**Hand-over after the visit to a regional distribution warehouse**

They are short of night-shift drivers and want a driverless counterbalanced stacker that takes pallets from the dock to the racks while people work around it. We plan on 300 a year.

**The work**
- Rated load 1,500 kg, centred 500 mm from the fork face. Forks up to 4,400 mm, travel at 1.25 m/s. They want to know what load is allowed at the top.
- Pallets are 1,200 x 800 mm with 100 mm openings, entered from the short end. They may stand 40 mm off line. Set-down within 15 mm.
- Loads must lean back 3° for travel.
- A full laden lift within 45 s.
- 20 pallets an hour, 50 m each way, 3 m average lift, for two hours between charges.

**The building**
- Aisles are 3,500 mm, including 200 mm of clearance.
- Empty, it rides a goods lift: at most 3,100 mm long, 1,200 wide, 2,600 high and 3,200 kg.
- Under the mezzanine, nothing on the truck may rise above 2,600 mm until the forks reach 1,300 mm.
- Dry concrete, 5 to 40 °C, with short dock ramps of 3 %. No wires or marks in the floor.

**What it must fit**
- Fork mountings to ISO 2328 class 2B.
- Their 24 V chargers, which have two sprung contacts on the centre line, 212 and 293 mm above the floor. The truck docks by itself.
- Delivery is by crane, so it must hang level from its own lifting points.
- ISO 3691-4 for driverless trucks.

**Our side**
We are a steel fabrication shop. The tool room can make two closed moulds for this truck, and we have no machine that takes a welded chassis or mast.

---

## What the load asks of the truck

I put the load axle 159 mm behind the fork face, so the rated load pulls at 659 mm: 1,500 x 0.659 = 989 kg m. The truck weighs 2,820 kg, with its centre of mass an estimated 550 mm behind that axle. It restores 1,551 kg m, or 1.57 times the load's moment. About 950 kg of this is steel counterweight, most of it low or against the rear wall.

Laden, the drive wheel keeps (1,551 - 989) / 1.17 m wheelbase = 480 kg. Each load wheel carries about 18.8 kN.

## Four choices that set the layout

| Question | Chosen | Rejected, and why |
|---|---|---|
| Mast | Three stages, 2,220 mm high when down | Two stages need 2,170 mm of stroke each. With the same 530 mm between rollers the rails end near 2,940 mm, over the lift's 2,600 |
| Leaning the load | Tilt frame on the carriage | Tilting the mast 2° about its trunnions, 885 mm up, moves raised forks 123 mm forward |
| Drive | One wheel, driven and steered ±90° | Driven load wheels grip better, but the mast fills the middle. At 1,200 mm wide, wheel and cheek leave 145 mm a side for a 176 mm motor |
| Pallets off line | Side shift of ±50 mm | Backing out and approaching again takes up the aisle |

With the drive wheel across, the truck turns about the middle of its load axle. The tail sweeps 1,443 mm and the pallet's corner 1,417; with 200 mm of clearance that makes 3,060 mm.

## A mast that rises late

A central 70 mm ram lifts the carriage 1,440 mm by chains reeved 2:1. Two 45 mm rams then push the middle stage 1,450 mm, and chains take the inner stage twice as far: 60 + 1,440 + 2,900 = 4,400 mm.

Ram area decides the order. I estimate the carriage with forks at 240 kg and each moving stage at 180 kg.
- Free lift: 2 x 1,740 kg x 9.81 = 34 kN on 3,848 mm², 89 bar.
- Main lift: 4,020 kg x 9.81 = 39 kN on 3,181 mm², 124 bar.

Friction adds an estimated 2 bar to each. The carriage therefore moves first, without a sequence valve. Each main chain pulls 9.4 kN against a strength of 66.7 kN.

The main rams are slim for their length. From foot to head at full lift is 3,504 mm; a 45 mm rod that long buckles at 34 kN, and the relief pressure gives 29 kN. A steady at 1,600 mm leaves 2,019 mm free, which holds 102 kN.

The mast hangs on trunnions and is held back by two stays. The load's 11.7 kN m, over a lever of 505 mm, puts 11.6 kN in each stay, or 43 MPa at its M20 thread. An outer rail sees about 69 MPa (5.8 kN m on 84.6 cm³).

## What each axis needs and has

| Axis | Needs | Has |
|---|---|---|
| Traction, laden on 3 % | 42.4 kN x 0.05 x 0.125 m = 265 N m | 235 rated, 600 peak |
| Steering, empty, standing | 13 kN x 0.6 x 20.5 mm = 160 N m | 235 rated |
| Main lift | 39 kN | 51 kN at 160 bar |
| Free lift | 34 kN | 61 kN |
| Tilt | 9.7 kN m from the load, about 0.5 from the forks | 20.5 kN m |
| Side shift, load alone, friction 0.2 | (14.7 kN + 2 x 8.83 kN m / 0.249 m between strips) x 0.2 = 17 kN | 23.5 kN |

## Accuracy without machining a weldment

We can't mill the chassis, so the slewing bearing's seat and the pilots of the steering motor and angle sensor are machined in one setting in a separate 25 mm bed. It bolts to the chassis on four peeled shims, and welding can't disturb the gear mesh.

The mast rails are sized profile with a 102 ±0.3 mm track. After welding, each frame's tracks are gauged and its rollers picked from three grades, 0.3 mm apart. The cylinders' lugs, the sheave brackets, the tilt uprights and the seats of the tilt bushes are reamed in line after welding.

## Pieces, materials, processes

| Family | Material | Process and what it asks |
|---|---|---|
| Chassis, mast ties, carriage | S355; side plates S235 | Cut from plate, welded; flat pieces |
| Skirt, trays, boxes, bent brackets | S235; aluminium for the control tray | Laser-cut, bent |
| Counterweights | S235 | Cut from plate, tapped for lifting eyes; no casting pattern |
| Rails, ram guards | S355 profile and angle | Sawn, drilled |
| Ram rods; glands and pistons | Hardened shaft steel; cast iron | Ground and chromed; turned |
| Chain sheaves; pins | C45; 42CrMo4 | Turned |
| Wear strips, hose sheaves, hub caps | Acetal | Cut or turned |
| End cover, lid | ABS | Vacuum formed; 1.1° draft |
| Console, sensor head's hood | ABS, ASA | Moulded: our two closed moulds |

Bought: drive unit, steering set, slewing bearing, battery, hydraulic pack, tilt and shift cylinders, forks, chains, rollers, controllers and sensors.

## Seeing people and pallets

A lidar on a post, its top 2,304 mm up, navigates by the building. Two scanners sweep under the skirt about 50 mm above the floor and two more sweep beside the mast. A fifth looks out under the carried forks at 141 mm, below the top of a 200 mm test piece lying on the floor. A camera on the fork frame finds the pallet. Two-channel wire encoders give the fork height, a pressure sensor weighs the load, and a second one on the tilt cylinders measures its moment. Either of two contactors in series cuts the drives.

## Lines over a moving mast

Power cables stay in the body. Hoses and leads for the carriage run over acetal sheaves beside the chains. The largest hose bends at 57 mm radius over its sheave and allows 45. The inner stage's clamp sits 540 mm up, so it is still 110 mm below the sheave's axis at full lift.

## Building and servicing

The rear and front weights are craned in and bolted before deck and drive plate close over them. The mast is nested from the inside out, so that each rail stop can be screwed in while its web is in reach, and then lowered onto its saddles. The drive unit goes in from below. The battery slides out through a side door, and the charging panel comes off for work on the drive wheel.

## Check against the brief

| Target | Verdict |
|---|---|
| 1,500 kg at 500 mm | Met with forks low; stability to be tested |
| Forks to 4,400 mm | Height met, but not with the full load: the controller has to allow less near the top. The load at the top, which they asked for, is missed: it has to be worked out from the stability with the mast raised, and the load chart then tested |
| 1.25 m/s | Met drive end first: 573°/s on a 250 mm wheel. Forks first, only 0.3 m/s while the forks are under 250 mm or a pallet hides the fork-end scanner |
| 100 mm pallet openings | Met: forks 40 mm thick, their top at 60 mm when down |
| Pallet 40 mm off line | Met, ±50 mm |
| Set-down within 15 mm | To be tested; the raised mast leans by up to an estimated 15 mm, which leaves nothing for errors in driving. The vehicle controller therefore has to correct its stopping point by the lean, looked up by fork height and weight in a table to be measured on the first truck |
| Lean back 3° | Met, 4° |
| Lift in 45 s | Met with the load allowed at the top: 4,340 mm at 110 mm/s, 40 s |
| Two hours' work | Energy met by estimate: (70 kJ rolling + 55 lifting) / 0.6 + 25 for electronics and lamps is about 230 kJ a pallet, or 1.3 kWh an hour; 80 % of 5 kWh lasts 3.1 h. Pace to be tested |
| Aisle 3,500 mm | Met, 3,060 |
| 3,100 x 1,200 x 2,600 mm, 3,200 kg | Met: 2,750 x 1,022 x 2,304 mm, 2,820 kg |
| Low until forks reach 1,300 mm | Met, 1,500 |
| 3 % ramps | Torque met for short climbs, above the continuous rating; grip and braking to be tested |
| Class 2B forks, charger | Met: 407 mm over the bars; contacts at 212 and 293 mm. Docking by itself to be tested |
| Crane | Met with upright slings: 5.2 kN on each ring rated 14.7, 8.7 kN on each mast eye, or 54 MPa where a 16 mm pin bears on its 10 mm wall of S355. It hangs level with the rings' slings about 1.2 m longer |
| No wires or marks | Met: the lidar navigates by the building |
| Dry hall, 5 to 40 °C | Heat to be tested |
| ISO 3691-4 | To be tested |
| 300 a year | Not shown: the hours for cutting, welding and assembly have to be worked out |

Weak spots that stay open:
- A pallet loaded evenly over 1,200 mm has its centre at 600 mm, which brings the load down to about 1,300 kg. The buyer has to be asked whether any of their pallets weigh more; if so, counterweight and load chart must be worked out again for 600 mm. Weighing can't show where the centre lies, so a second pressure sensor reads the tilt cylinders, which hold the load about pins within 3 mm of the load axle's line: 1,500 kg gives (9.7 + 0.5) kN m / 0.334 m / 3,927 mm² = 78 bar at 500 mm, and 89 at 600. The safety controller bars lifting and travel above the moment that the load chart's weight for that fork height has at 500 mm. The vehicle controller has to keep laden forks between level and 3° back, clear of the cylinders' stops, which would take load off the sensor. Friction in the cylinders shifts the reading, so the limits are set with test weights, and the scatter has to be tested.
- Going forks first with the forks under 250 mm, or with a pallet hiding the fork-end scanner, the truck creeps at 0.3 m/s. The hourly pace must be worked out with the stretches driven so.
- Laden, it should climb forks first: the drive wheel carries only 480 kg, and that way the slope adds to it. It is also the only braked wheel, so the vehicle controller has to keep a laden truck's forks uphill on ramps, coming down as well: its map must mark each ramp and the way up, and it must turn the truck on the level beforehand. Braking there has to be tested.

The model still lacks a load at the top worked out from the stability with the mast raised; the moment limit for that height waits for it. The vehicle controller's lean table, tilt range for laden forks and ramp rule aren't in the model yet either.

design.py (build123d, millimetres) builds the pieces and their assembly, and ends with product, the parts list, where each made piece names the folder of its shop programs. Its other words: bodies: what moves as one, the first standing still; joins: how the copies of a body hold; joints: a tree, each at 0 in the pose drawn; stops: copies that meet at the end of a range; loops: pins that close a linkage; couples: gears, screws, belts and cables; rolls: how it runs on the floor; cables: drawn only; order: each copy with the way it comes from, and how far; show: about six seconds of the product at work; along: threaded on before the wire is fixed; carries: the load of its use; yearly: how many are made in a year; spec: the ratings, loads, sizes and flows of such a product; drives: what moves each axis; tools: tool points with their payload. Part 1 of 6:

FILE: design.py
"""Driverless counterbalanced stacker, 1500 kg, with a triplex mast that lifts to 4400.

x runs across the truck, y from the body end to the fork tips, z up. Pieces that come once stand
where they sit in the truck; pieces that come in pairs are built on their own origin in x.
"""
import functools
import math

from build123d import *


# Stock plate and sheet
T2, T3, T5, T6, T10, T13, T16, T19, T25, T32, T38, T50, T75, T100, T150 = 1.9, 3.04, 4.76, 6.35, 9.53, 12.7, 15.88, 19.05, 25.4, 31.75, 38.1, 50.8, 76.2, 101.6, 152.4
CLEAR = {3: 3.4, 4: 4.5, 5: 5.5, 6: 6.6, 8: 9, 10: 11, 12: 13.5, 16: 17.5}  # ISO 273 medium holes
COARSE = {3: 0.5, 4: 0.7, 5: 0.8, 6: 1, 8: 1.25, 10: 1.5, 12: 1.75, 16: 2, 20: 2.5}
X, Y, Z = Vector(1, 0, 0), Vector(0, 1, 0), Vector(0, 0, 1)
SIDES = (1, -1)

# Body
HALF_W = 450
INSIDE = HALF_W - T10
GROUND, SKIRT_TOP, SKIRT_END = 60, 362, 205
NOSE_FLAT, NOSE_ANGLE, CORNER_R = 260, 8, 110
NOTCH_X, NOTCH_Y, NOTCH_TOP = 340, 150, 190  # scanner recesses
FLOOR_TOP, FLOOR_END = GROUND + T25, 1090
SILL_Y, SILL_X, SILL_TOP = (590, 930), 390, 92  # the notch under each side
LEG_TOP, LEG_END, LEG_NOSE = 225, 1262, 1295
BULKHEAD_Y, BULKHEAD_TOP = 425, 975
REAR_WALL_Y = 812
DECK_Y, DECK_TOP = 712, 1020
DOOR_Y, DOOR_W, DOOR_Z, DOOR_H, DOOR_LAP = 436, 248, 246, 620, 16
DOOR_SCREWS = [(DOOR_Y + DOOR_W / 2 + s * (DOOR_W / 2 - 7), z) for s in SIDES for z in (300, 820)]
VENT = (330, 790)
HOIST, HOIST_SPIGOT, HOIST_BOSS_H = (345, 945), 28, 15  # the boss is tapped through, and takes the whole of the ring's bolt
COVER_SCREWS = [(354, 420), (354, 870)]
CHEEK_X = 353
AXLE_Y, WHEEL_R, WHEEL_W, WHEEL_X = 1405, 110, 80, 382
AXLE_D = 40
TRUNNION_Z, TRUNNION_D, SADDLE_H, SADDLE_BOLT = 885, 50, 50, 55
SADDLE_X = CHEEK_X + T50 - T38 / 2
BOX_Y, BOX_Z, BOX_W, BOX_H, BOX_D = 1160, 410, 172, 230, 101
BOX_X = CHEEK_X + T50
BOX_PORT = (56, BOX_Z + (BOX_H - T3) / 2)
BOX_SCREWS = [(BOX_Y + BOX_W / 2 + s * 72, BOX_PORT[1] + t * 98) for s in SIDES for t in (-1, 1)]
PAD, PAD_H = (355, 240), 44  # anti-tip pads, which meet the floor before the scanners' guards
# The corner scanners hang head down and sweep under the belly, the side ones under their boxes
SCANNER_D, SCANNER_WAIST, SCANNER_H, SCANNER_SCREW = 80, 58, 84, 18
SCANNER, SCANNER_PORT = (386, 86, 120), (70, (FLOOR_TOP + NOTCH_TOP) / 2)
SIDE_SCANNER, SIDE_BRACKET_SCREW = (BOX_X + BOX_PORT[0], BOX_Y + BOX_W / 2, BOX_Z + SCANNER_WAIST + 2), (14, 33)
# The fork-end scanner stands upright between the rails and sweeps the lane 141 above the floor, under the forks as they are carried
FORK_SCANNER, FORK_BRACKET_SCREW = (0, 1225, 71), 55
SCANNER_COVER_Z, SCANNER_COVER_INSET, SCANNER_WINDOW, SCANNER_WINDOW_ANGLES = 72, 7, (92, 138), (-52, -22)
SCANNER_COVER_SEAM, SCANNER_COVER_SCREWS, SCANNER_LUG_W, SCANNER_LUG_Z = 1, (109, 149), 15, 98
SCANNER_GUARD_Z, GUARD_POST_D, GUARD_POST_WALL = 28, 16, 3
GUARD_SCREWS = [(312, 112), (372, 176)]  # in the quarter that a scanner does not sweep

# Counterweights
BAY_Y = BULKHEAD_Y + T13
REAR_WEIGHT_Y, REAR_WEIGHT_TOP, WEIGHT_HALF = REAR_WALL_Y - T100, 930, 430
REAR_WEIGHT_BOLTS = [(s * 220, z) for s in SIDES for z in (330, 650)]
WEIGHT_TOP = FLOOR_TOP + T150
BATTERY_Y, BATTERY_L, BATTERY_W, BATTERY_H = DOOR_Y + DOOR_W / 2, 650, 200, 560
BAY_WEIGHT_BOLTS = [(s * 395, BATTERY_Y) for s in SIDES]
FRONT_WEIGHT_BOLTS = [(300, 320), (390, 320)]
SLIDE_Y = [BATTERY_Y + s * 70 for s in SIDES]
SLIDE_SCREW, BATTERY_SCREW, BATTERY_STOP_SCREW, LIFTING_X = 250, 342, 385, 200
BATTERY_END, BATTERY_KEY_Y, BATTERY_KEY = BATTERY_L / 2 + 32, BATTERY_Y - 35, 18
BATTERY_Z = WEIGHT_TOP + T3 + T16

# Drive and steering
STEER_Y, DRIVE_R, DRIVE_W = 235, 125, 82
SLEW_TOP, SLEW_PILOT, PILOT_PLAY, SHIM = 335, 3, 0.1, 1
BED_Z = SLEW_TOP - SLEW_PILOT
BED_TOP, DRIVE_PLATE_TOP = BED_Z + T25, BED_Z - SHIM
BED_X, BED_HALF, BED_BORE = (-244, 252), 148, 190
BED_BOLTS = [(s * 150, t * 118) for s in SIDES for t in SIDES]
SLEW_BORE, SLEW_OD, SLEW_H, SLEW_INNER_PCD, SLEW_OUTER_PCD = 180, 300, 35, 204, 276
SLEW_Z = SLEW_TOP - SLEW_H
MODULE, RING_TEETH, PINION_TEETH, BACKLASH = 3, 110, 20, 0.2
MESH = MODULE * (RING_TEETH + PINION_TEETH) / 2
RING_Z, RING_FACE, RING_HUB = 274, 23, 236
PINION_H, PINION_BORE, SENSOR_SHAFT, SENSOR_PITCH = 24, 22, 10, 32
REDUCER_PITCH, REDUCER_NOSE = 42, 70
MOTOR_D, MOTOR_TOP = 176, 690
PACK = (-335, 262)
PACK_SCREWS = [(PACK[0] + s * 60, PACK[1] + t * 118) for s in SIDES for t in SIDES]

# End cover, console and lid
WALL, LID_WALL = 3.3, 5
COVER_Z, COVER_HALF, COVER_END = 365, 440, 368
DRAFT = 1.1  # degrees, on the sides of the formed and moulded covers
LEAN = (2, 11)  # degrees, below and above the knee
KNEE_Z, KNEE = 785, 45
ROOF_Y, ROOF_Z, ROOF_SLOPE, ROOF_FLAT = 80, 1022, 0.085, 380
CONSOLE_Z, CONSOLE_HALF, CONSOLE_FLARE = 866, 188, 19
LID_Z, LID_Y, LID_END = 987, 372, 710
LID_SCREW, LID_SLEEVE_D, LID_REST_X = 300, 8, 350
LAMP_Z = 445
STRIP_LEDS = (-120, 120)
KEYS = (-96, -32, 32, 96)
KEY_FACE, KEY_SLOPE, SCREEN_FACE, SCREEN_SLOPE = (88, 966), 42, (182, 1017), 22
SCREEN_W, SCREEN_H = 160, 92
BUTTON_X, BUTTON_Y, SELECTOR_Y = 182, 262, 162
CONSOLE_SCREW_Z, CONSOLE_REAR_Y, GUSSET_X = 903, 350, 90
CONTACT_Z, CONTACT_W, CONTACT_H, CONTACT_TAB = (212, 293), 104, 44, 14
PANEL_HALF, PANEL_TOP, PANEL_SEAM = 200, 331, 1.5
PANEL_SCREW_X, PANEL_SCREW_Z, PANEL_SCREW_SPAN = 163, 250, 128
PANEL_SCREWS = [(s * PANEL_SCREW_X, PANEL_SCREW_Z - t * PANEL_SCREW_SPAN / 2) for s in SIDES for t in SIDES]
BLOCK_W, BLOCK_H = 144, 146
BLOCK_Z = sum(CONTACT_Z) / 2

# Sensor post
POST_W, POST_D, POST_Y, POST_TOP = 90, 60, 322, 2122
SHELF_Z = 883
POST_Z = SHELF_Z + 2 * T13
POST_SCREWS = [(s * 66, POST_Y + t * 34) for s in SIDES for t in SIDES]
HEAD_HALF, HEAD_NOSE, HEAD_Y, HEAD_WAIST, HEAD_END, HEAD_TOP = 82, 42, 165, 240, 368, 2228
HOOD_RIM_Z, HOOD_RIM, HOOD_STEP = 2139, 1.2, (187, 2210)
HOOD_WINDOW, HOOD_WINDOW_W, HOOD_WINDOW_H, HOOD_WINDOW_LAP = (268, 2188), 40, 36, 4
LIDAR_Y, LIDAR_TOP, LIDAR_NECK_D = 252, 2304, 72
HEAD_FLOOR = POST_TOP + T10
LIDAR_SCREWS, CAMERA_SCREWS, HOOD_SCREW_Y = [(s * 30, LIDAR_Y - 10) for s in SIDES], [(s * 22, 186) for s in SIDES], 300
AERIAL = (-60, HEAD_END - 1.55, 2205)
CAMERA, CAMERA_DIP, CAMERA_SIZE = (168, 2050), 40, 56
POST_PORT_D, POST_PORT_Z = 25, (POST_Z + 28, 2070)  # cable ways
SPOT_Z, PENDANT_X, PENDANT_Z, HOOK_Z = 2000, 98, 1452, 1190

# Mast: three channels a side, each running in the one outside it
RAIL_D, RAIL_W, RAIL_WALL, RAIL_Z, MAST_TOP = 130, 45, 14, 90, 2220
MAST_HALF, RAIL_STEP, STAGGER, MAST_Y = 350, 48, 15, 1270
RAIL_X = [MAST_HALF - k * RAIL_STEP for k in range(3)]
RAIL_Y = [MAST_Y + k * STAGGER for k in range(3)]
RAIL_BACK = [y - RAIL_D / 2 for y in RAIL_Y]
# The rails are sized mast profile, whose track is 102 within TRACK_TOLERANCE and varies by TRACK_SPREAD at most along a bar. Each frame's tracks are gauged after
# welding, and the rollers that run in them are picked from three grades for 0.2 to 0.5 of play at the narrowest place; the middle grade is drawn
TRACK_TOLERANCE, TRACK_SPREAD, ROLLER_GRADES = 0.3, 0.2, (101.3, 101.6, 101.9)
ROLLER_D, ROLLER_Z, ROLLER_W, STUD_D = ROLLER_GRADES[1], 7, 24, 60
SPIGOT_D, SPIGOT_L = 25, RAIL_WALL - 0.2  # of the roller studs and the trunnions
STAGE_ROLLERS, CARRIAGE_ROLLERS = (150, 680), (150, 640)
MAIN_STROKE, FREE_LIFT, RAISED = 1450, 1440, 250
OVERRUN, STOP_SCREW_Y, STOP_SCREW_Z = 5, 15, MAST_TOP - 18  # the blocks that keep the rollers in their rails
RAIL_STOP_SCREWS = [(s * STOP_SCREW_Y - STAGGER, STOP_SCREW_Z) for s in SIDES]  # their heads enter the middle of the next rail's track
RAIL_EYE = (MAST_Y + 20, 2188, 25)
MAST_SWITCH, MAST_SWITCH_T, MAST_SWITCH_SCREWS = (MAST_Y + 32, 2131), 27, [(MAST_Y + 5, z) for z in (2116, 2147)]
FLAG_Y, FLAG_Z, FLAG_GAP = RAIL_Y[1] + RAIL_D / 2, 2112, 6  # the switch's flag runs in front of the outer rail, outside the rollers' track
SLING_Y, SLING_EYE = 1160, ((2166, 26), (2190, 16))  # height and diameter of its wide and its narrow end; no wider than a drill can open it
GUARD_D, GUARD_W, GUARD_WALL = 84, 68, 10  # the guards tie the outer rails to the mast's head and take its side loads
GUARD_Y = RAIL_BACK[0] - GUARD_D
RAM_X, RAM_Y = 303, 1168
FOOT_TOP, HEAD_TIE_Z, MIDDLE_TIES = RAIL_Z + T25, 1972, (240, 800)
MIDDLE_HEAD_Z, FOOT_FRONT = MAST_TOP - T50, 1176
LEAN_ROOM = 9  # the middle stage's head leans forward under load as it sinks behind the outer rails
SHEAVE_PITCH, SHEAVE_D, SHEAVE_W, HOSE_SHEAVE_W, END_PLAY, PIN_D = 106, 116, 32, 52, 0.5, 25
HOSE_TREAD, HOSE_SHEAVE_D, KEEPER_R = 100, 124, 65
CHAIN_X, SHEAVE_Y, SHEAVE_Z = 186, 1147, 2100
HOSE_X = CHAIN_X - (SHEAVE_W + HOSE_SHEAVE_W) / 2 - T13 - 2 * END_PLAY
INNER_FOOT_Z, INNER_RING_Z, TIE_H = 317, 925, 100
# The lines over the mast, by their place on a hose sheave and their diameter. They are clamped so low on the inner stage that the clamp stays under the sheave at full lift
HOSE_D, LINE_D = 14, 8
LINES, CLAMP_Z, CLAMP_T, CLAMP_HALF, CLAMP_SCREW = ((-14, HOSE_D), (3, LINE_D), (16, LINE_D)), 540, 15, 35, 28
FREE_RAM_Y, FREE_CHAIN_X, FREE_RAM_Z, CROSSHEAD_Z = 1304, 85, INNER_FOOT_Z + T38, 1310
# Single-acting plunger rams: rod, barrel, its bore, head, gland thread, seal outside and height, stroke, rod length
BASE_H, BASE_SPIGOT, PORT_Z, PISTON_BAND, PISTON_H, HEAD_SOCKET, HEAD_H, GLAND_H, GLAND_PITCH = 64, 6, 44, 80, 74, 8, 31, 46, 2
GLAND_THREAD_L, RING_GROOVE_W, RING_BORE, RING_NECK = 24, 4, 1.3, 1.2  # the O-ring's seat, over and under the thread's radius
RING_LEAD, RING_LEAD_ANGLE = 2, 20  # its lead-in, ISO 3601-2
PISTON_FLOOR, GUIDE_Z, GUIDE_W, GUIDE_T, STEADY_Z = 37, 6, 15, 2.5, 1600
GUIDE_PLAY = 0.25  # a side, for the bore of drawn tube: a plunger ram seals at its gland, so the barrel isn't honed
ROD_Z = BASE_H + BASE_SPIGOT + PISTON_H
MAIN_RAM = dict(rod=45, barrel=60, bore=52, head=70, thread=56, seal=55, seal_h=7, stroke=MAIN_STROKE, length=MIDDLE_HEAD_Z - FOOT_TOP - ROD_Z)
FREE_RAM = dict(rod=70, barrel=90, bore=80, head=105, thread=84, seal=85, seal_h=10, stroke=FREE_LIFT / 2, length=CROSSHEAD_Z - FREE_RAM_Z - ROD_Z)
FREE_HOSE_X = FREE_CHAIN_X + (SHEAVE_W + HOSE_SHEAVE_W) / 2 + END_PLAY
PIVOT_D, TILT_PIN_D, PIVOT_GRIP = 20, 22, 52
TILT_GRIP = 54  # side thrust goes from upright to carriage side, and not through the tilt pin's circlip
MAIN_GRIP, FREE_GRIP = SHEAVE_W + HOSE_SHEAVE_W + 2 * T13 + 4 * END_PLAY, 2 * (FREE_HOSE_X + END_PLAY) + HOSE_SHEAVE_W
STAY_X, STAY_FOOT, STAY_HEAD = 280, (768, 975), (1083, 1929)
STAY_D, STAY_WALL, STAY_NUT, CLEVIS_L = 33.7, 3.2, 100, 105
STAY_L = math.dist(STAY_FOOT, STAY_HEAD)
STAY_LEAN = math.degrees(math.atan2(STAY_HEAD[0] - STAY_FOOT[0], STAY_HEAD[1] - STAY_FOOT[1]))
CAP_Y, CAP_Z, CAP_TOP, CAP_END, CAP_R = 1035, 1963, 2226, 1205, 16
CAP_SCREWS = [(1187, 1955), (1187, 2122)]
SIDE_LAMP, LINE_LAMP = (1085, 2105), (1158, 2052)
LEAD_PORT_D, CAP_PORT = 9, (GUARD_Y - 22, LINE_LAMP[1])
STOP_BOX = (1170, 1484)
STOP_BOX_SCREWS = [(STOP_BOX[0] + s * 25, STOP_BOX[1] + s * 25) for s in SIDES]

# Carriage, drawn lowered. ISO 2328 class 2B: 407 over the bars, lips 16 thick
FORK_FACE, FORK_L, FORK_W, FORK_T, FORK_X, FORK_Z = 1564, 1150, 100, 40, 229, 20
BAR_Z, BAR_SPAN, BAR_H = FORK_Z + 152, 407, 80
LIP = 30  # the bars stand so far past their frame that the forks' hooks clear its fillet welds of 8 by 5
BAR_Y = FORK_FACE - FORK_T - T16
FRAME_Y, FRAME_HALF, FRAME_FOOT = BAR_Y - T19, 400, 295
FRAME_ROOT_R = 40  # where the fork frame's sides twist its narrow foot
TILT_BAR_Y = FRAME_Y - T6 - T38
TILT_BAR_TOP, TILT_BAR_Z, TILT_BAR_H = 500, 196, 70
TILT_PIN, TILT_RAM_X, TILT_RAM_Z, TILT_EYE_Y = (1408, 500), 140, 166, 1459
TILT_DOWN, TILT_UP, SHIFT = 2, 4, 50
CARRIAGE_X, CROSS_Y = RAIL_X[2] - RAIL_STEP, 1372
CROSS_Z, CROSS_TOP, CARRIAGE_TOP, ANCHOR_LUG_Z = 105, 300, 700, 230
# Each tilt cylinder swings on its trunnions in two bushed blocks, and its rod's bushed eye is pinned under the tilt frame
TILT_BLOCK_W, TILT_BLOCK_D, TILT_BLOCK_H, TILT_BLOCK_SCREW, TILT_COLLAR, TILT_WINDOW = 25, 32, 64, 22, 66, 72
TILT_RAM_Y, EYE_W, EYE_GAP = CROSS_Y + T19 + TILT_BLOCK_D / 2, 25, 26
STRIP_L, STRIP_W, STRIP_X, STRIP_SCREW, STRIP_WEAR = 164, 36, (318, 200), 55, 2
UPRIGHT_X, HOOK_X = CARRIAGE_X + 1, 330
# The shift cylinder hangs on a spherical eye at each end, so it follows the fork frame as the strips wear
SHIFT_REACH, SHIFT_LUG_X, SHIFT_Z = 41, 120, 335
SHIFT_Y, SHIFT_FOOT_X = FRAME_Y - SHIFT_REACH, SHIFT_REACH - UPRIGHT_X
TILT_SENSOR, TILT_SENSOR_L, TILT_SENSOR_H = (1440, 311), 40, 30

# Electrics
INVERTER_PLATE = (-200, 430, 440, 850)
INVERTER_SCREWS = [(x, z) for x in (-185, 415) for z in (455, 835)]
POWER_UNITS = {"Traction inverter": (-70, 730, 155, 120, 55), "Pump inverter": (0, 550, 180, 140, 70), "Steering inverter": (330, 740, 120, 100, 45),
               "Main contactor": (150, 760, 70, 60, 70), "Charge contactor": (330, 600, 70, 60, 70), "Main fuse": (320, 510, 110, 40, 40), "Branch fuses": (30, 822, 100, 30, 30),
               "Safety contactor": (165, 670, 70, 60, 70), "Sounder": (165, 500, 60, 50, 30)}  # x, z, width, height, depth
TRAY_Z, TRAY_X = 883, (-300, 330)
TRAY_SCREWS, TRAY_R = [(x, TRAY_Z - 25) for x in (-240, -70, 100, 270)], 1.5 * T6
LOGIC_UNITS = {"Vehicle controller": (-165, 525, 195, 100, 50), "Safety controller": (-190, 650, 180, 80, 60), "Network router": (0, 650, 120, 80, 40), "Converter": (225, 650, 150, 80, 40)}  # x, y, length, width, height
BOARD, BOARD_L, BOARD_W, STANDOFF = (200, 525), 150, 90, 8
BOARD_HOLES = [(s * (BOARD_L / 2 - 5), t * (BOARD_W / 2 - 5)) for s in SIDES for t in SIDES]
BOARD_PLUGS = [(-50, 36), (-20, 36), (10, 36), (42, 36), (-50, -36), (-19, -36), (48, -36)]


def tan(degrees):
    return math.tan(math.radians(degrees))


def polar(radius, degrees, centre=(0, 0)):
    return centre[0] + radius * math.cos(math.radians(degrees)), centre[1] + radius * math.sin(math.radians(degrees))


def circle_of(pcd, count, start=0.0, centre=(0, 0)):
    return [polar(pcd / 2, start + k * 360 / count, centre) for k in range(count)]


def mirrored(half):
    """A whole outline from its right half."""
    return [*half, *[(-p[0], *p[1:]) for p in reversed(half) if p[0]]]


def rectangle(u0, u1, v0, v1, radius=0):
    return [(u0, v0, radius), (u1, v0, radius), (u1, v1, radius), (u0, v1, radius)]


def outline(plane, points, holes=(), windows=()):
    """A sketch from corners (u, v) or (u, v, radius), less round holes (u, v, diameter) and windows."""
    with BuildSketch(plane) as sketch:
        for corners, mode in [(points, Mode.ADD), *[(w, Mode.SUBTRACT) for w in windows]]:
            with BuildSketch(mode=mode) as part:
                Polygon(*[p[:2] for p in corners], align=None)
                for p in corners:
                    if len(p) > 2 and p[2]:
                        fillet(part.vertices().sort_by_distance((p[0], p[1], 0))[0], p[2])
        for u, v, d in holes:
            with Locations((u, v)):
                Circle(d / 2, mode=Mode.SUBTRACT)
    return sketch.sketch


def sized(places, d):
    return [(u, v, d) for u, v in places]


def across(x=0.0):
    """The plane of y and z."""
    return Plane.YZ.offset(x)


def along(y=0.0):
    """The plane of x and z; sketches on it are extruded toward +Y."""
    return Plane.XZ.offset(-y)


def level(z=0.0):
    return Plane.XY.offset(z)


def at(point, way, x_dir=None):
    """The place whose z axis points along way."""
    way = Vector(way)
    return Location(Plane(origin=point, z_dir=way, x_dir=x_dir or (Y if abs(way.normalized().X) > 0.5 else X).cross(way).cross(way) * -1))


def rod(d, length, points, way=Z, mode=Mode.ADD):
    with Locations(*[at(p, way) for p in points]):
        Cylinder(d / 2, length, align=(Align.CENTER, Align.CENTER, Align.MIN), mode=mode)


def drill(d, depth, points, way):
    rod(d, depth, points, way, Mode.SUBTRACT)


def block(x0, x1, y0, y1, z0, z1, mode=Mode.ADD):
    with Locations(((x0 + x1) / 2, (y0 + y1) / 2, (z0 + z1) / 2)):
        Box(abs(x1 - x0), abs(y1 - y0), abs(z1 - z0), mode=mode)


def spun(profile, mode=Mode.ADD):
    """Revolves corners (radius, z) about the z axis."""
    revolve(outline(Plane.XZ, profile), axis=Axis.Z, mode=mode)


def turned(profile):
    with BuildPart() as part:
        spun(profile)
    return part.part


def folded(plane, path, thickness, radius):
    """The section of a folded sheet: path is its outside face, which turns left at each corner."""
    points = [Vector(*p[:2]) for p in path]
    normals = [Z.cross((b - a).normalized()) for a, b in zip(points, points[1:])]
    mitres = [normals[0], *[(a + b) / (1 + a.dot(b)) for a, b in zip(normals, normals[1:])], normals[-1]]
    radii = [0, *[radius] * (len(points) - 2), 0]
    outer = [(p.X, p.Y, r and r + thickness) for p, r in zip(points, radii)]
    inner = [((p + m * thickness).X, (p + m * thickness).Y, r) for p, m, r in zip(points, mitres, radii)]
    return outline(plane, outer + inner[::-1])


def tapped(d, depth, points, way, pitch=None, male=False):
    """Entries for the threads of a piece."""
    return [{"male": male, "d": d, "pitch": pitch or COARSE[d], "from": list(p), "to": list(Vector(p) + Vector(way) * depth)} for p in points]


# ---------------------------------------------------------------- chassis

SLEW_OUTER = circle_of(SLEW_OUTER_PCD, 8, 22.5)
SLEW_INNER = circle_of(SLEW_INNER_PCD, 8)
REDUCER_SCREWS = [(s * REDUCER_PITCH, t * REDUCER_PITCH) for s in SIDES for t in SIDES]
SENSOR_SCREWS = [(0, s * (SENSOR_PITCH + 16)) for s in SIDES]
VENT_HOLES = [VENT, *circle_of(34, 6, 30, VENT), *circle_of(60, 6, 0, VENT)]
SIDE_BRACKET_SCREWS = [(SIDE_SCANNER[1] + s * SIDE_BRACKET_SCREW[0], SIDE_SCANNER[2] + SIDE_BRACKET_SCREW[1]) for s in SIDES]
NOTCH_EDGE = (NOTCH_X, (NOTCH_X - NOSE_FLAT) * tan(NOSE_ANGLE))
NOSE_INSIDE = [(NOSE_FLAT - T10 * tan(NOSE_ANGLE / 2), T10, CORNER_R - T10), (NOTCH_X - 5, T10 + (NOTCH_X - 5 - NOSE_FLAT + T10 * tan(NOSE_ANGLE / 2)) * tan(NOSE_ANGLE))]


def both_sides(places):
    return [(s * u, v) for s in SIDES for u, v in places]


def shifted(places, u, v):
    return [(a + u, b + v) for a, b in places]


def make_floor():
    sill = [(INSIDE, SILL_Y[0]), *[(SILL_X, y, 12) for y in SILL_Y], (INSIDE, SILL_Y[1])]
    half = [*NOSE_INSIDE, (NOTCH_X - 5, NOTCH_Y), (INSIDE, NOTCH_Y), *sill, (INSIDE, LEG_END), (CHEEK_X, LEG_END), (CHEEK_X, FLOOR_END)]
    holes = [(0, STEER_Y, 372), *sized(both_sides(FRONT_WEIGHT_BOLTS), CLEAR[12]), *sized(BAY_WEIGHT_BOLTS, 16), *sized(both_sides([PAD]), 10), *sized(both_sides(GUARD_SCREWS), 8)]
    with BuildPart() as part:
        extrude(outline(level(GROUND), mirrored(half), holes), T25, dir=Z)
    return part.part


def make_skirt():
    corner = (HALF_W - NOSE_FLAT) * tan(NOSE_ANGLE)
    path = [(-HALF_W, SKIRT_END), (-HALF_W, corner), (-NOSE_FLAT, 0), (NOSE_FLAT, 0), (HALF_W, corner), (HALF_W, SKIRT_END)]
    notch = [polar(20, NOSE_ANGLE - 90, NOTCH_EDGE), (HALF_W + 20, -20), (HALF_W + 20, NOTCH_Y), (INSIDE - 20, NOTCH_Y), polar(30, NOSE_ANGLE + 90, NOTCH_EDGE)]
    with BuildPart() as part:
        extrude(folded(level(GROUND), path, T10, CORNER_R - T10), SKIRT_TOP - GROUND, dir=Z)
        for s in SIDES:
            extrude(outline(level(GROUND), [(s * x, y) for x, y in notch]), NOTCH_TOP - GROUND, dir=Z, mode=Mode.SUBTRACT)
        extrude(outline(along(0), mirrored([(PANEL_HALF, GROUND), (PANEL_HALF, PANEL_TOP, 8)])), T10, dir=Y, mode=Mode.SUBTRACT)
    return part.part


SCANNER_COVER_START = polar(SCANNER_COVER_SEAM, NOSE_ANGLE, polar(SCANNER_COVER_INSET, NOSE_ANGLE + 90, NOTCH_EDGE))


def scanner_cover_seats(side):
    """The middle of each flat end of a scanner cover, on the floor, and the way it looks."""
    front, flank = polar(SCANNER_LUG_W / 2, NOSE_ANGLE, SCANNER_COVER_START), (HALF_W - SCANNER_COVER_INSET, NOTCH_Y - SCANNER_COVER_SEAM - SCANNER_LUG_W / 2)
    return [(Vector(side * x, y), Vector(side * u, v)) for (x, y), (u, v) in ((front, polar(1, NOSE_ANGLE - 90)), (flank, (1, 0)))]


def scanner_cover(side):
    """Follows the skirt's corner inside its notch; the window shows the scanner's display."""
    start, x, radius = SCANNER_COVER_START, HALF_W - SCANNER_COVER_INSET, CORNER_R - SCANNER_COVER_INSET
    corner = (x, start[1] + (x - start[0]) * tan(NOSE_ANGLE))
    centre, (low, high) = (x - radius, corner[1] + radius * tan(45 - NOSE_ANGLE / 2)), SCANNER_WINDOW
    handed = lambda points: [(side * u, v) for u, v in points][::side]
    with BuildPart() as part:
        extrude(folded(level(SCANNER_COVER_Z), handed([start, corner, (x, NOTCH_Y - SCANNER_COVER_SEAM)]), T2, radius - T2), NOTCH_TOP - SCANNER_COVER_SEAM - SCANNER_COVER_Z, dir=Z)
        extrude(outline(level(low), handed([centre, *[polar(2 * radius, a, centre) for a in SCANNER_WINDOW_ANGLES]])), high - low, dir=Z, mode=Mode.SUBTRACT)
        for spot, out in scanner_cover_seats(side):
            drill(CLEAR[4], T2, [spot + Z * z for z in SCANNER_COVER_SCREWS], -out)
    return part.part


def make_scanner_cover_lug():
    """Hangs from the roof of a scanner's recess."""
    with BuildPart() as part:
        extrude(outline(along(T2), rectangle(-SCANNER_LUG_W / 2, SCANNER_LUG_W / 2, SCANNER_LUG_Z, NOTCH_TOP), [(0, z, 4) for z in SCANNER_COVER_SCREWS]), T6, dir=Y)
    return part.part


def make_right_scanner_cover():
    return scanner_cover(1)


def make_left_scanner_cover():
    return scanner_cover(-1)


def make_side_plate():
    sill = [(SILL_Y[0], GROUND), *[(y, SILL_TOP, 10) for y in SILL_Y], (SILL_Y[1], GROUND)]
    edge = [(SKIRT_END, GROUND), *sill, (LEG_END, GROUND), (LEG_NOSE, LEG_TOP, 10), (935, LEG_TOP), (840, DECK_TOP, 16), (690, DECK_TOP, 200), (360, LID_Z, 200), (266, 976, 32), (SKIRT_END, SKIRT_TOP)]
    door = rectangle(DOOR_Y + DOOR_LAP, DOOR_Y + DOOR_W - DOOR_LAP, DOOR_Z + 8, DOOR_Z + DOOR_H - DOOR_LAP, 6)
    holes = [*sized(DOOR_SCREWS, 5), *sized(VENT_HOLES, 7.5), *sized(COVER_SCREWS, CLEAR[5]), (*HOIST, HOIST_SPIGOT + 0.6)]
    with BuildPart() as part:
        extrude(outline(across(), edge, holes, [door]), T10, dir=X)
    return part.part


def make_hoist_boss():
    r = HOIST_SPIGOT / 2
    return turned([(8, -T10), (r - 1, -T10), (r, 1 - T10), (r, 0), (26, 0), (26, HOIST_BOSS_H), (8, HOIST_BOSS_H)])


BAY_WALL = (NOTCH_X - 5 - T3, NOTCH_Y + T3)


def make_scanner_bay():
    """Shuts a scanner's recess off from the steering gear."""
    half = (NOTCH_TOP - FLOOR_TOP) / 2
    with BuildPart() as part:
        extrude(folded(level(-half), [(INSIDE - 0.5, BAY_WALL[1]), BAY_WALL, (BAY_WALL[0], NOSE_INSIDE[1][1] + 1)], T3, T3), 2 * half, dir=Z)
        drill(LEAD_PORT_D, T3, [(BAY_WALL[0], SCANNER_PORT[0], 0)], X)
    return part.part


def make_scanner_bay_roof():
    side, front = INSIDE - 0.5, lambda x: T10 + 0.5 + (x - NOSE_INSIDE[0][0]) * tan(NOSE_ANGLE)
    with BuildPart() as part:
        extrude(outline(level(), [(BAY_WALL[0], front(BAY_WALL[0])), (side, front(side), CORNER_R - T10), (side, BAY_WALL[1]), BAY_WALL]), T3, dir=Z)
    return part.part


def make_battery_door():
    slots = [rectangle(y - 22, y + 22, z - 4, z + 4, 3) for y, z in ((490, 782), (594, 782), (526, 731), (630, 731))]
    with BuildPart() as part:
        extrude(outline(across(), rectangle(DOOR_Y, DOOR_Y + DOOR_W, DOOR_Z, DOOR_Z + DOOR_H, 8), sized(DOOR_SCREWS, CLEAR[5]), slots), T2, dir=X)
    return part.part


def make_bulkhead():
    ear = [(LID_SCREW + 24, BULKHEAD_TOP), (LID_SCREW + 14, LID_TOP - LID_WALL), (LID_SCREW - 14, LID_TOP - LID_WALL), (LID_SCREW - 24, BULKHEAD_TOP)]
    cable_ways = [rectangle(u0, u1, 895, 950, 12) for u0, u1 in ((-420, -320), (-250, -130), (-80, 80), (130, 300), (340, 420))]
    with BuildPart() as part:
        extrude(outline(along(BULKHEAD_Y), mirrored([(INSIDE, FLOOR_TOP), (INSIDE, BULKHEAD_TOP), *ear]), [*sized(INVERTER_SCREWS, 8), *sized(TRAY_SCREWS, CLEAR[6])], cable_ways), T13, dir=Y)
        drill(6, 16, [(s * LID_SCREW, BULKHEAD_Y + T13 / 2, LID_TOP - LID_WALL) for s in SIDES], -Z)
    return part.part


def make_rear_wall():
    cable_ways = [rectangle(s * 80, s * 220, 940, 988, 14) for s in SIDES]
    with BuildPart() as part:
        extrude(outline(along(REAR_WALL_Y), rectangle(-INSIDE, INSIDE, FLOOR_TOP, DECK_TOP - T13), sized(REAR_WEIGHT_BOLTS, CLEAR[16]), cable_ways), T19, dir=Y)
    return part.part


def make_deck():
    slots = [rectangle(s * STAY_X - 14, s * STAY_X + 14, STAY_FOOT[0] - 28, REAR_WALL_Y - 2, 6) for s in SIDES]
    with BuildPart() as part:
        extrude(outline(level(DECK_TOP - T13), rectangle(-INSIDE, INSIDE, DECK_Y, REAR_WALL_Y + T19), windows=slots), T13, dir=Z)
    return part.part


def make_lid_rest():
    nose, heel, seat = LID_END - LID_WALL + 0.5, DECK_Y + 48, LID_Z - 0.2
    with BuildPart() as part:
        extrude(outline(across(), [(nose, LID_Z - 17), (heel, LID_Z - 17, 8), (heel, DECK_TOP - T13), (DECK_Y + 2, DECK_TOP - T13), (DECK_Y + 2, seat), (nose, seat)]), T13, dir=X)
    return part.part


def make_drive_plate():
    lug, front, reach = PANEL_HALF + 22, 24, REDUCER_NOSE / 2 + 4
    cable_way = [(130, front, 4), (130, 70, 16), (172, 70, 16), (172, front, 4)]
    half = [*cable_way, (lug, front, 3), (lug, T10), *NOSE_INSIDE, (INSIDE, NOTCH_Y), (INSIDE, BULKHEAD_Y)]
    holes = [(0, STEER_Y, SLEW_OD + 8), *sized(shifted(BED_BOLTS, 0, STEER_Y), 16), *sized(PACK_SCREWS, 8)]
    with BuildPart() as part:
        extrude(outline(level(DRIVE_PLATE_TOP - T25), mirrored(half), holes), T25, dir=Z)
        with BuildSketch(level(DRIVE_PLATE_TOP)):
            with Locations((0, STEER_Y)):
                SlotCenterToCenter(2 * MESH, 2 * reach)
        extrude(amount=-T25, mode=Mode.SUBTRACT)
    return part.part


def drive_bed_blank():
    holes = [(0, 0, BED_BORE), *sized(both_sides([(MESH, 0)]), REDUCER_NOSE - 6), *sized(SLEW_OUTER, CLEAR[10]), *sized(BED_BOLTS, CLEAR[16]),
             *sized(shifted(REDUCER_SCREWS, MESH, 0), 8), *sized(shifted(SENSOR_SCREWS, -MESH, 0), 6)]
    with BuildPart() as part:
        extrude(outline(level(BED_Z), rectangle(*BED_X, -BED_HALF, BED_HALF, 12), holes), T25, dir=Z)
    return part.part


def make_drive_bed():
    """The slewing bearing's seat and the pilots of the steering motor and the angle sensor are machined in one setting, which fixes both meshes.

    It is bolted on four shims, peeled until it doesn't rock, so that the welded chassis can't warp it.
    """
    with BuildPart() as part:
        add(drive_bed_blank())
        drill(SLEW_OD + PILOT_PLAY, SLEW_PILOT, [(0, 0, BED_Z)], Z)
        drill(REDUCER_NOSE + PILOT_PLAY, T25, [(s * MESH, 0, BED_Z) for s in SIDES], Z)
    return part.part


def make_bed_shim():
    return ring(17, 40, SHIM, 0)


def make_cheek():
    """Carries the load wheel's axle."""
    start, top = REAR_WALL_Y + T19, LEG_TOP - T13
    edge = [(start, FLOOR_TOP), (LEG_END, FLOOR_TOP), (LEG_END, GROUND), (AXLE_Y - 50, 48), (AXLE_Y + 75, 48, 50), (AXLE_Y + 75, 240, 70), (AXLE_Y - 38, 240), (AXLE_Y - 38, top), (start, top)]
    with BuildPart() as part:
        extrude(outline(across(), edge, [(AXLE_Y, WHEEL_R, AXLE_D)]), T25, dir=X)
    return part.part


def make_leg_top():
    with BuildPart() as part:
        extrude(outline(level(), [(CHEEK_X, REAR_WALL_Y + T19), (INSIDE, REAR_WALL_Y + T19), (INSIDE, LEG_NOSE - 8), (CHEEK_X + T25, LEG_NOSE - 8), (CHEEK_X + T25, AXLE_Y - 40), (CHEEK_X, AXLE_Y - 40)]), T13, dir=Z)
    return part.part


def make_leg_end():
    with BuildPart() as part:
        extrude(outline(along(LEG_END - T13), rectangle(0, INSIDE - CHEEK_X - T25, FLOOR_TOP, LEG_TOP - T13)), T13, dir=Y)
    return part.part


def mast_post(side):
    """The upright under the mast's trunnion, and its arm to the rear wall."""
    wall, x, seat = REAR_WALL_Y + T19, side * (CHEEK_X + T50 / 2), TRUNNION_Z - SADDLE_H
    edge = [(1145, LEG_TOP), (AXLE_Y - 40, LEG_TOP), (AXLE_Y - 40, seat), (MAST_Y - 81, seat, 5), (MAST_Y - 81, 862), (wall, 862), (wall, 742), (1145, 742, 50)]
    with BuildPart() as part:
        extrude(outline(across(x - T50 / 2), edge), T50, dir=X)
        drill(16, 38, [(side * SADDLE_X, MAST_Y + s * SADDLE_BOLT, seat) for s in SIDES], -Z)
        drill(6, 14, [(side * BOX_X, y, z) for y, z in BOX_SCREWS], -side * X)
        drill(5, 12, [(side * BOX_X, y, z) for y, z in SIDE_BRACKET_SCREWS], -side * X)
    return part.part


def make_right_mast_post():
    return mast_post(1)


def make_left_mast_post():
    return mast_post(-1)


def make_saddle_half():
    with BuildPart() as part:
        extrude(outline(across(-T38 / 2), [(-80, 0), (95, 0), (95, SADDLE_H), (-80, SADDLE_H, 8)], [(0, 0, TRUNNION_D)]), T38, dir=X)
        drill(CLEAR[16], SADDLE_H, [(0, s * SADDLE_BOLT, 0) for s in SIDES], Z)
    return part.part


def make_stay_foot_lug():
    y, z = STAY_FOOT
    with BuildPart() as part:
        extrude(outline(across(), [(y - 32, z - 32, 24), (REAR_WALL_Y, z - 32), (REAR_WALL_Y, DECK_TOP - T13), (y - 32, DECK_TOP - T13)], [(y, z, PIVOT_D + 0.5)]), T13, dir=X)
    return part.part


def make_post_shelf():
    with BuildPart() as part:
        extrude(outline(level(SHELF_Z), mirrored([(30, POST_Y - 120, 8), (110, POST_Y - 60, 8), (110, BULKHEAD_Y)]), sized(POST_SCREWS, 10)), T13, dir=Z)
    return part.part


def make_shelf_gusset():
    """Stiffens the shelf; its ear holds the console's rear down."""
    foot, shoulder = SHELF_Z + T13, BULKHEAD_TOP - 10
    ear = [(y, roof_z(y) + CONSOLE_PROUD - WALL) for y in (CONSOLE_REAR_Y + 14, CONSOLE_REAR_Y - 14)]
    with BuildPart() as part:
        extrude(outline(across(), [(POST_Y - 40, foot), (BULKHEAD_Y, foot), (BULKHEAD_Y, shoulder), (ear[0][0], shoulder, 8), *ear, (POST_Y - 40, foot + 12)]), T13, dir=X)
        drill(5, WALL + 13, [on_roof(T13 / 2, CONSOLE_REAR_Y)], -ROOF_OUT)
    return part.part


def make_console_bracket():
    z0, z1 = SHELF_Z - T3, CONSOLE_SCREW_Z + 9
    face = lambda z: front_y(z) + WALL - CONSOLE_PROUD + 0.1
    with BuildPart() as part:
        extrude(folded(across(-20), [(face(z1), z1), (face(z0), z0), (POST_Y - 80, z0)], T3, T3), 40, dir=X)
        drill(CLEAR[5], 10, [CONSOLE_SCREW], -FRONT_OUT)
    return part.part


TRAY_HOLES = [(s * x, y) for s in SIDES for y in SLIDE_Y for x in (SLIDE_SCREW, BATTERY_SCREW, BATTERY_STOP_SCREW)]


def make_bay_weight():
    with BuildPart() as part:
        extrude(outline(level(FLOOR_TOP), rectangle(-WEIGHT_HALF, WEIGHT_HALF, BAY_Y + 6, REAR_WEIGHT_Y - 6, 20), sized(BAY_WEIGHT_BOLTS, CLEAR[16])), T150, dir=Z)
        drill(8, 20, [(x, y, WEIGHT_TOP) for x, y in TRAY_HOLES], -Z)
        drill(16, 34, [(s * LIFTING_X, BATTERY_Y, WEIGHT_TOP) for s in SIDES], -Z)  # for lifting eyes
    return part.part


def make_rear_weight():
    with BuildPart() as part:
        extrude(outline(along(REAR_WEIGHT_Y), rectangle(-WEIGHT_HALF, WEIGHT_HALF, FLOOR_TOP, REAR_WEIGHT_TOP, 20)), T100, dir=Y)
        drill(16, 38, [(x, REAR_WALL_Y, z) for x, z in REAR_WEIGHT_BOLTS], -Y)
        drill(16, 34, [(s * LIFTING_X, REAR_WEIGHT_Y + T100 / 2, REAR_WEIGHT_TOP) for s in SIDES], -Z)  # for lifting eyes
    return part.part


FRONT_WEIGHT = (sum(x for x, _ in FRONT_WEIGHT_BOLTS) / 2, 290)


def make_front_weight():
    with BuildPart() as part:
        extrude(outline(level(), rectangle(-88, 88, -126, 126, 20)), T150, dir=Z)
        drill(12, 32, [(x - FRONT_WEIGHT[0], y - FRONT_WEIGHT[1], 0) for x, y in FRONT_WEIGHT_BOLTS], Z)
        drill(12, 26, [(0, 0, T150)], -Z)  # for a lifting eye
    return part.part


def make_battery_tray():
    """Its flanges guide the battery in."""
    front, back, top = BATTERY_Y - BATTERY_W / 2 - 1 - T3, BATTERY_Y + BATTERY_W / 2 + 1 + T3, BATTERY_Z + 30
    with BuildPart() as part:
        extrude(folded(across(-WEIGHT_HALF), [(front, top), (front, WEIGHT_TOP), (back, WEIGHT_TOP), (back, top)], T3, T3), 2 * WEIGHT_HALF, dir=X)
        for d, places in ((CLEAR[8], TRAY_HOLES), (30, BAY_WEIGHT_BOLTS)):
            drill(d, T3, [(x, y, WEIGHT_TOP) for x, y in places], Z)
    return part.part


def make_battery_slide():
    with BuildPart() as part:
        extrude(outline(level(), rectangle(-WEIGHT_HALF, WEIGHT_HALF, -20, 20, 8), sized(both_sides([(BATTERY_SCREW, 0), (BATTERY_STOP_SCREW, 0)]), CLEAR[8])), T16, dir=Z)
        with Locations(*[(s * SLIDE_SCREW, 0, T16) for s in SIDES]):
            CounterSinkHole(CLEAR[8] / 2, 9, counter_sink_angle=90)
    return part.part


def battery_key(play):
    """The tapered tongue that centres the battery, and takes it only the right way round."""
    root, tip = BATTERY_KEY * 0.75 + play, BATTERY_KEY * 0.5 + play
    return [(-BATTERY_END, BATTERY_KEY_Y - root), (BATTERY_KEY + play - BATTERY_END, BATTERY_KEY_Y - tip, 3), (BATTERY_KEY + play - BATTERY_END, BATTERY_KEY_Y + tip, 3), (-BATTERY_END, BATTERY_KEY_Y + root)]


def make_battery_stop():
    heel, front, back = -BATTERY_STOP_SCREW - 20, min(SLIDE_Y) - 20, max(SLIDE_Y) + 20
    with BuildPart() as part:
        extrude(outline(level(BATTERY_Z), [(heel, front, 6), (-BATTERY_END, front), *battery_key(0), (-BATTERY_END, back), (heel, back, 6)], [(-BATTERY_STOP_SCREW, y, CLEAR[8]) for y in SLIDE_Y]), T10, dir=Z)
    return part.part


def make_anti_tip_pad():
    with BuildPart() as part:
        spun([(CLEAR[10] / 2, 0), (30, 0), (30, PAD_H - 5), (25, PAD_H), (9, PAD_H), (9, 15), (CLEAR[10] / 2, 15)])
    return part.part


def make_scanner_guard():
    edge = [(292, 45, 8), (NOTCH_X + 10, 14, 20), (HALF_W, 30, 100), (HALF_W, 195, 8), (358, 195, 8), (292, 122, 8)]
    with BuildPart() as part:
        extrude(outline(level(), edge, sized(GUARD_SCREWS, CLEAR[8])), T6, dir=Z)
    return part.part


def make_guard_post():
    return ring(GUARD_POST_D - 2 * GUARD_POST_WALL, GUARD_POST_D, GROUND - SCANNER_GUARD_Z - T6, 0)


def make_scanner_holder():
    """Stands on the guard behind a corner scanner, which hangs from its flange at z = 0."""
    back = SCANNER_D / 2 + 2.5 + T5
    with BuildPart() as part:
        extrude(folded(along(-18), [(-30, -T5), (back, -T5), (back, SCANNER[2] - SCANNER_GUARD_Z - T6)], T5, T5), 36, dir=Y)
        drill(CLEAR[5], T5, [(s * SCANNER_SCREW, 0, 0) for s in SIDES], -Z)
    return part.part


def make_side_bracket():
    """Screwed to a mast post; a side scanner hangs from its flange at z = 0."""
    back, (y, z) = SIDE_SCANNER[0] - BOX_X, SIDE_BRACKET_SCREW
    with BuildPart() as part:
        extrude(folded(along(-24), [(back, -z - 14), (back, 0), (-30, 0)], T5, T5), 48, dir=Y)
        drill(CLEAR[5], T5, [(s * SCANNER_SCREW, 0, 0) for s in SIDES], -Z)
        drill(CLEAR[5], T5, [(back, s * y, -z) for s in SIDES], -X)
    return part.part


def make_side_box():
    with BuildPart() as part:
        extrude(folded(level(BOX_Z), [(0, -BOX_W / 2), (BOX_D, -BOX_W / 2), (BOX_D, BOX_W / 2), (0, BOX_W / 2)], T3, T3), BOX_H - T3, dir=Z)
        drill(CLEAR[6], T3, [(BOX_D, y - BOX_Y - BOX_W / 2, z) for y, z in BOX_SCREWS], -X)
        drill(LEAD_PORT_D, T3, [(BOX_PORT[0], -BOX_W / 2, BOX_PORT[1])], Y)
    return part.part


def make_side_box_lid():
    with BuildPart() as part:
        extrude(outline(level(BOX_Z + BOX_H - T3), [(0, -BOX_W / 2), (BOX_D, -BOX_W / 2, 2 * T3), (BOX_D, BOX_W / 2, 2 * T3), (0, BOX_W / 2)]), T3, dir=Z)
    return part.part


SLEEVE_D, SLEEVE_WALL = 10, 1.5


def make_box_sleeve():
    return ring(SLEEVE_D - 2 * SLEEVE_WALL, SLEEVE_D, BOX_D - T3, 0)


BLOCK_SCREWS = [(s * 30, BLOCK_Z) for s in SIDES]
CONTACT_SCREW, CONTACT_SINK = CONTACT_W / 2 + 6, 5.7
BLOCK_FACE = -T32
CONTACT_SCREWS = [(s * CONTACT_SCREW, z + t * CONTACT_TAB) for z, t in zip(CONTACT_Z, SIDES) for s in SIDES]

def make_charging_panel():
    """Lies flush in the skirt, and comes off for work on the drive wheel."""
    half, holes = PANEL_HALF - PANEL_SEAM, [*sized(PANEL_SCREWS + BLOCK_SCREWS, CLEAR[8]), *[(0, z, 40) for z in CONTACT_Z]]
    with BuildPart() as part:
        extrude(outline(along(0), rectangle(-half, half, GROUND, PANEL_TOP - PANEL_SEAM, 8 - PANEL_SEAM), holes), T10, dir=Y)
    return part.part


def make_panel_lug():
    """Welded behind the skirt."""
    half = PANEL_SCREW_SPAN / 2
    with BuildPart() as part:
        extrude(outline(along(T10), rectangle(PANEL_SCREW_X - 16, PANEL_HALF + 20, -half - 14, half + 14, 6), [(PANEL_SCREW_X, s * half, 8) for s in SIDES]), T10, dir=Y)
    return part.part


def make_charging_block():
    with BuildPart() as part:
        extrude(outline(along(BLOCK_FACE), rectangle(-BLOCK_W / 2, BLOCK_W / 2, BLOCK_Z - BLOCK_H / 2, BLOCK_Z + BLOCK_H / 2), [(0, z, 22) for z in CONTACT_Z]), T32, dir=Y)
        drill(8, 25, [(x, 0, z) for x, z in BLOCK_SCREWS], -Y)
        drill(5, 15, [(x, BLOCK_FACE, z) for x, z in CONTACT_SCREWS], Y)
    return part.part


def make_charging_plate():
    w, h = CONTACT_W / 2, CONTACT_H / 2
    with BuildPart() as part:
        extrude(outline(along(), mirrored([(w, -h, 2), (w, 2 * CONTACT_TAB - h), (w + 14, 2 * CONTACT_TAB - h, 4), (w + 14, h, 4)])), T5, dir=Y)
        with Locations(*[at((s * CONTACT_SCREW, 0, CONTACT_TAB), -Y) for s in SIDES]):
            CounterSinkHole(CLEAR[5] / 2, CONTACT_SINK, counter_sink_angle=90)
    return part.part


def unit_screws(length):
    return [(s * (length / 2 + 8), 0) for s in SIDES]


def make_inverter_plate():
    taps = [p for x, z, w, _, _ in POWER_UNITS.values() for p in shifted(unit_screws(w), x, z)]
    with BuildPart() as part:
        extrude(outline(along(BULKHEAD_Y - T10), rectangle(*INVERTER_PLATE, 8), [*sized(INVERTER_SCREWS, CLEAR[8]), *sized(taps, 5)]), T10, dir=Y)
    return part.part


def make_control_tray():
    taps = [p for x, y, length, _, _ in LOGIC_UNITS.values() for p in shifted(unit_screws(length), x, y)]
    with BuildPart() as part:
        extrude(folded(across(TRAY_X[0]), [(REAR_WEIGHT_Y - 3, TRAY_Z - 45), (REAR_WEIGHT_Y - 3, TRAY_Z), (BAY_Y, TRAY_Z), (BAY_Y, TRAY_Z - 45)], T6, TRAY_R), TRAY_X[1] - TRAY_X[0], dir=X)
        drill(5, T6, [(x, y, TRAY_Z) for x, y in taps], -Z)
        drill(3, T6, [(x, y, TRAY_Z) for x, y in shifted(BOARD_HOLES, *BOARD)], -Z)
        drill(6, T6, [(x, BAY_Y, z) for x, z in TRAY_SCREWS], Y)
    return part.part


def make_interface_board():
    with BuildPart() as part:
        extrude(outline(level(), rectangle(-BOARD_L / 2, BOARD_L / 2, -BOARD_W / 2, BOARD_W / 2), sized(BOARD_HOLES, 3.2)), 1.6, dir=Z)
    return part.part


# ---------------------------------------------------------------- covers

def front_y(z):
    """How far the end cover's face has leaned back at height z."""
    low, high, over = tan(LEAN[0]), tan(LEAN[1]), z - KNEE_Z
    bend = 0 if over < -KNEE else over if over > KNEE else (over + KNEE) ** 2 / (4 * KNEE)
    return 3 + (z - COVER_Z) * low + bend * (high - low)


def roof_z(y):
    return ROOF_Z + (y - ROOF_Y) * ROOF_SLOPE


def sloping(degrees):
    """The outward normal of a face that rises toward the mast at this angle."""
    return Vector(0, -math.sin(math.radians(degrees)), math.cos(math.radians(degrees)))


CONSOLE_PROUD, CONSOLE_LAP, SCOOP_HALF, LID_TOP = WALL + 0.5, 6, 136, 1047
FRONT_OUT, ROOF_OUT, KEY_OUT, SCREEN_OUT = sloping(90 - LEAN[1]), Vector(0, -ROOF_SLOPE, 1).normalized(), sloping(KEY_SLOPE), sloping(SCREEN_SLOPE)
CONSOLE_SCREW = Vector(0, front_y(CONSOLE_SCREW_Z) - CONSOLE_PROUD, CONSOLE_SCREW_Z)
STRIP_ORIGIN = Vector(0, front_y(CONSOLE_Z), CONSOLE_Z)
STRIP_PLANE = Plane(origin=STRIP_ORIGIN, x_dir=X, z_dir=FRONT_OUT)
LAMP_TURN, INSERT_D = 36, 7
COVER_R, CORNER_Y, CORNER_TURN = CORNER_R - 5, 24.3, 90 - NOSE_ANGLE - DRAFT
CORNER = polar(COVER_R / math.cos(math.radians(CORNER_TURN / 2)), 90 + NOSE_ANGLE + CORNER_TURN / 2, (COVER_HALF - (COVER_END - CORNER_Y) * tan(DRAFT), CORNER_Y + front_y(LAMP_Z)))


def on_roof(x, y):
    return Vector(x, y, roof_z(y)) + ROOF_OUT * CONSOLE_PROUD


def corner_spot(side):
    """The middle of a corner lamp on the cover's face, and the way it looks."""
    out = Vector(side * math.cos(math.radians(LAMP_TURN)), -math.sin(math.radians(LAMP_TURN)), 0)
    return Vector(side * CORNER[0], CORNER[1], LAMP_Z) + out * COVER_R, out


# Console devices, each in a 22 mm hole: (where, facing)
DEVICES = {"Display": [(Vector(0, *SCREEN_FACE), SCREEN_OUT)], "Key switch": [(Vector(x, *KEY_FACE), KEY_OUT) for x in KEYS[:3]], "Reset button": [(Vector(KEYS[3], *KEY_FACE), KEY_OUT)],
           "Selector": [(on_roof(-BUTTON_X, SELECTOR_Y), ROOF_OUT)], "Console stop": [(on_roof(-BUTTON_X, BUTTON_Y), ROOF_OUT)], "Disconnect switch": [(on_roof(BUTTON_X, BUTTON_Y), ROOF_OUT)]}
LEDS = [corner_spot(s) for s in SIDES] + [(STRIP_PLANE.from_local_coords((x, -20, 0)), FRONT_OUT) for x in STRIP_LEDS]
PENDANT_SOCKET = on_roof(BUTTON_X - 6, BUTTON_Y + 62)


def roof_section(y, inset):
    flat, edge, top = ROOF_FLAT - inset * tan(22.5), COVER_HALF + 30, roof_z(y) - inset
    return outline(along(y), mirrored([(edge, 200), (edge, top - edge + flat), (flat, top, 45 - inset)]))


def console_section(y, inset):
    """The console's outline, seen from the body end."""
    z, half, top = CONSOLE_Z + inset, CONSOLE_HALF - inset * tan(45 - CONSOLE_FLARE / 2), 1100
    return outline(along(y), mirrored([(half, z, 30 - inset), (half + (top - z) * tan(CONSOLE_FLARE), top)]))


def console_prism(inset, draft):
    return loft([console_section(y, inset + (y - 30) * tan(draft)) for y in (-20, 480)], ruled=True, mode=Mode.PRIVATE)


@functools.cache
def nose(inset):
    """The end cover's plain body, inset from its outside; it runs on past the trimmed edges."""
    flat, half = NOSE_FLAT - inset * tan(NOSE_ANGLE / 2), lambda y: COVER_HALF - inset - (COVER_END - y) * tan(DRAFT)
    corner = inset + (half(inset + CORNER_Y) - flat) * tan(NOSE_ANGLE)
    plan = mirrored([(flat, inset, CORNER_R - inset), (half(corner), corner, COVER_R - inset), (half(520), 520)])
    with BuildPart() as body:
        loft([outline(Plane(origin=(0, front_y(z), z)), plan) for z in range(325, 1106, 30)])
        loft([roof_section(y, inset) for y in (-20, 440)], ruled=True, mode=Mode.INTERSECT)
        brow = [e for e in body.edges() if min(v.Z for v in e.vertices()) > 900 and min(v.Y for v in e.vertices()) < 430 and (max(v.Y for v in e.vertices()) < 430 or abs(e.center().X) > half(0) - 1)]
        fillet(brow, 22 - inset)
    return body.part


@functools.cache
def cover_body(inset):
    face = Plane(origin=(0, front_y(600), 600), x_dir=X, z_dir=sloping(90 - LEAN[0]))
    recess = lambda grow: mirrored([(244 + grow, -130 - grow, 30 + grow), (204 + grow, 124 + grow, 30 + grow)])
    with BuildPart() as dish:
        loft([outline(face.offset(depth - inset), recess(grow + inset * tan(15))) for depth, grow in ((-7, 0), (2, 9 / tan(30)))], ruled=True)
        fillet(dish.faces().filter_by(face).sort_by(Axis.Y)[-1].edges(), 12 + inset)
    with BuildPart() as body:
        add(nose(inset))
        add(console_prism(CONSOLE_LAP - inset, DRAFT), mode=Mode.SUBTRACT)  # the trough under the console
        fillet([e for e in body.edges(Select.NEW) if e.center().Y < 430], 9 - inset)
        add(dish.part, mode=Mode.SUBTRACT)
        fillet(body.edges(Select.NEW), 12 - inset)
    return body.part


def make_end_cover():
    with BuildPart() as part:
        add(cover_body(0))
        add(cover_body(WALL), mode=Mode.SUBTRACT)
        block(-500, 500, -50, COVER_END, COVER_Z, 1100, Mode.INTERSECT)
        for s in SIDES:
            drill(INSERT_D, 10, [(s * (COVER_HALF + 1), y, z) for y, z in COVER_SCREWS], -s * X)
            drill(7.5, 10, [(s * (COVER_HALF + 1), y, z) for y, z in VENT_HOLES], -s * X)
        for spot, out in LEDS:
            drill(8, 10, [spot + out], -out)
    return part.part


@functools.cache
def console_body(inset):
    """The nose with the scoop for keys and display, inset from the console's outside."""
    key, screen = Vector(0, *KEY_FACE) - KEY_OUT * inset, Vector(0, *SCREEN_FACE) - SCREEN_OUT * inset
    ridge = (screen.Z - key.Z + key.Y * tan(KEY_SLOPE) - screen.Y * tan(SCREEN_SLOPE)) / (tan(KEY_SLOPE) - tan(SCREEN_SLOPE))
    key_z, screen_z = lambda y: key.Z + (y - key.Y) * tan(KEY_SLOPE), lambda y: screen.Z + (y - screen.Y) * tan(SCREEN_SLOPE)
    with BuildPart() as scoop:
        extrude(outline(across(), [(-20, key_z(-20)), (ridge, key_z(ridge), 30 - inset), (360, screen_z(360)), (360, 1200), (-20, 1200)]), 160, dir=X, both=True)
        extrude(outline(level(800), mirrored([(SCOOP_HALF + inset - (y - 100) * tan(DRAFT), y) for y in (-30, 370)])), 500, dir=Z, mode=Mode.INTERSECT)
        fillet([e for e in scoop.edges() if abs(e.center().X) > 100 and max(v.Z for v in e.vertices()) < 1150], 8 + inset)
    with BuildPart() as body:
        add(nose(inset - CONSOLE_PROUD))
        add(scoop.part, mode=Mode.SUBTRACT)
        fillet(body.edges(Select.NEW), 5 - inset)
    return body.part


POST_NOTCH = mirrored([(POST_W / 2 + 2, POST_Y - POST_D / 2 - 2, 6), (POST_W / 2 + 4, COVER_END + 20)])
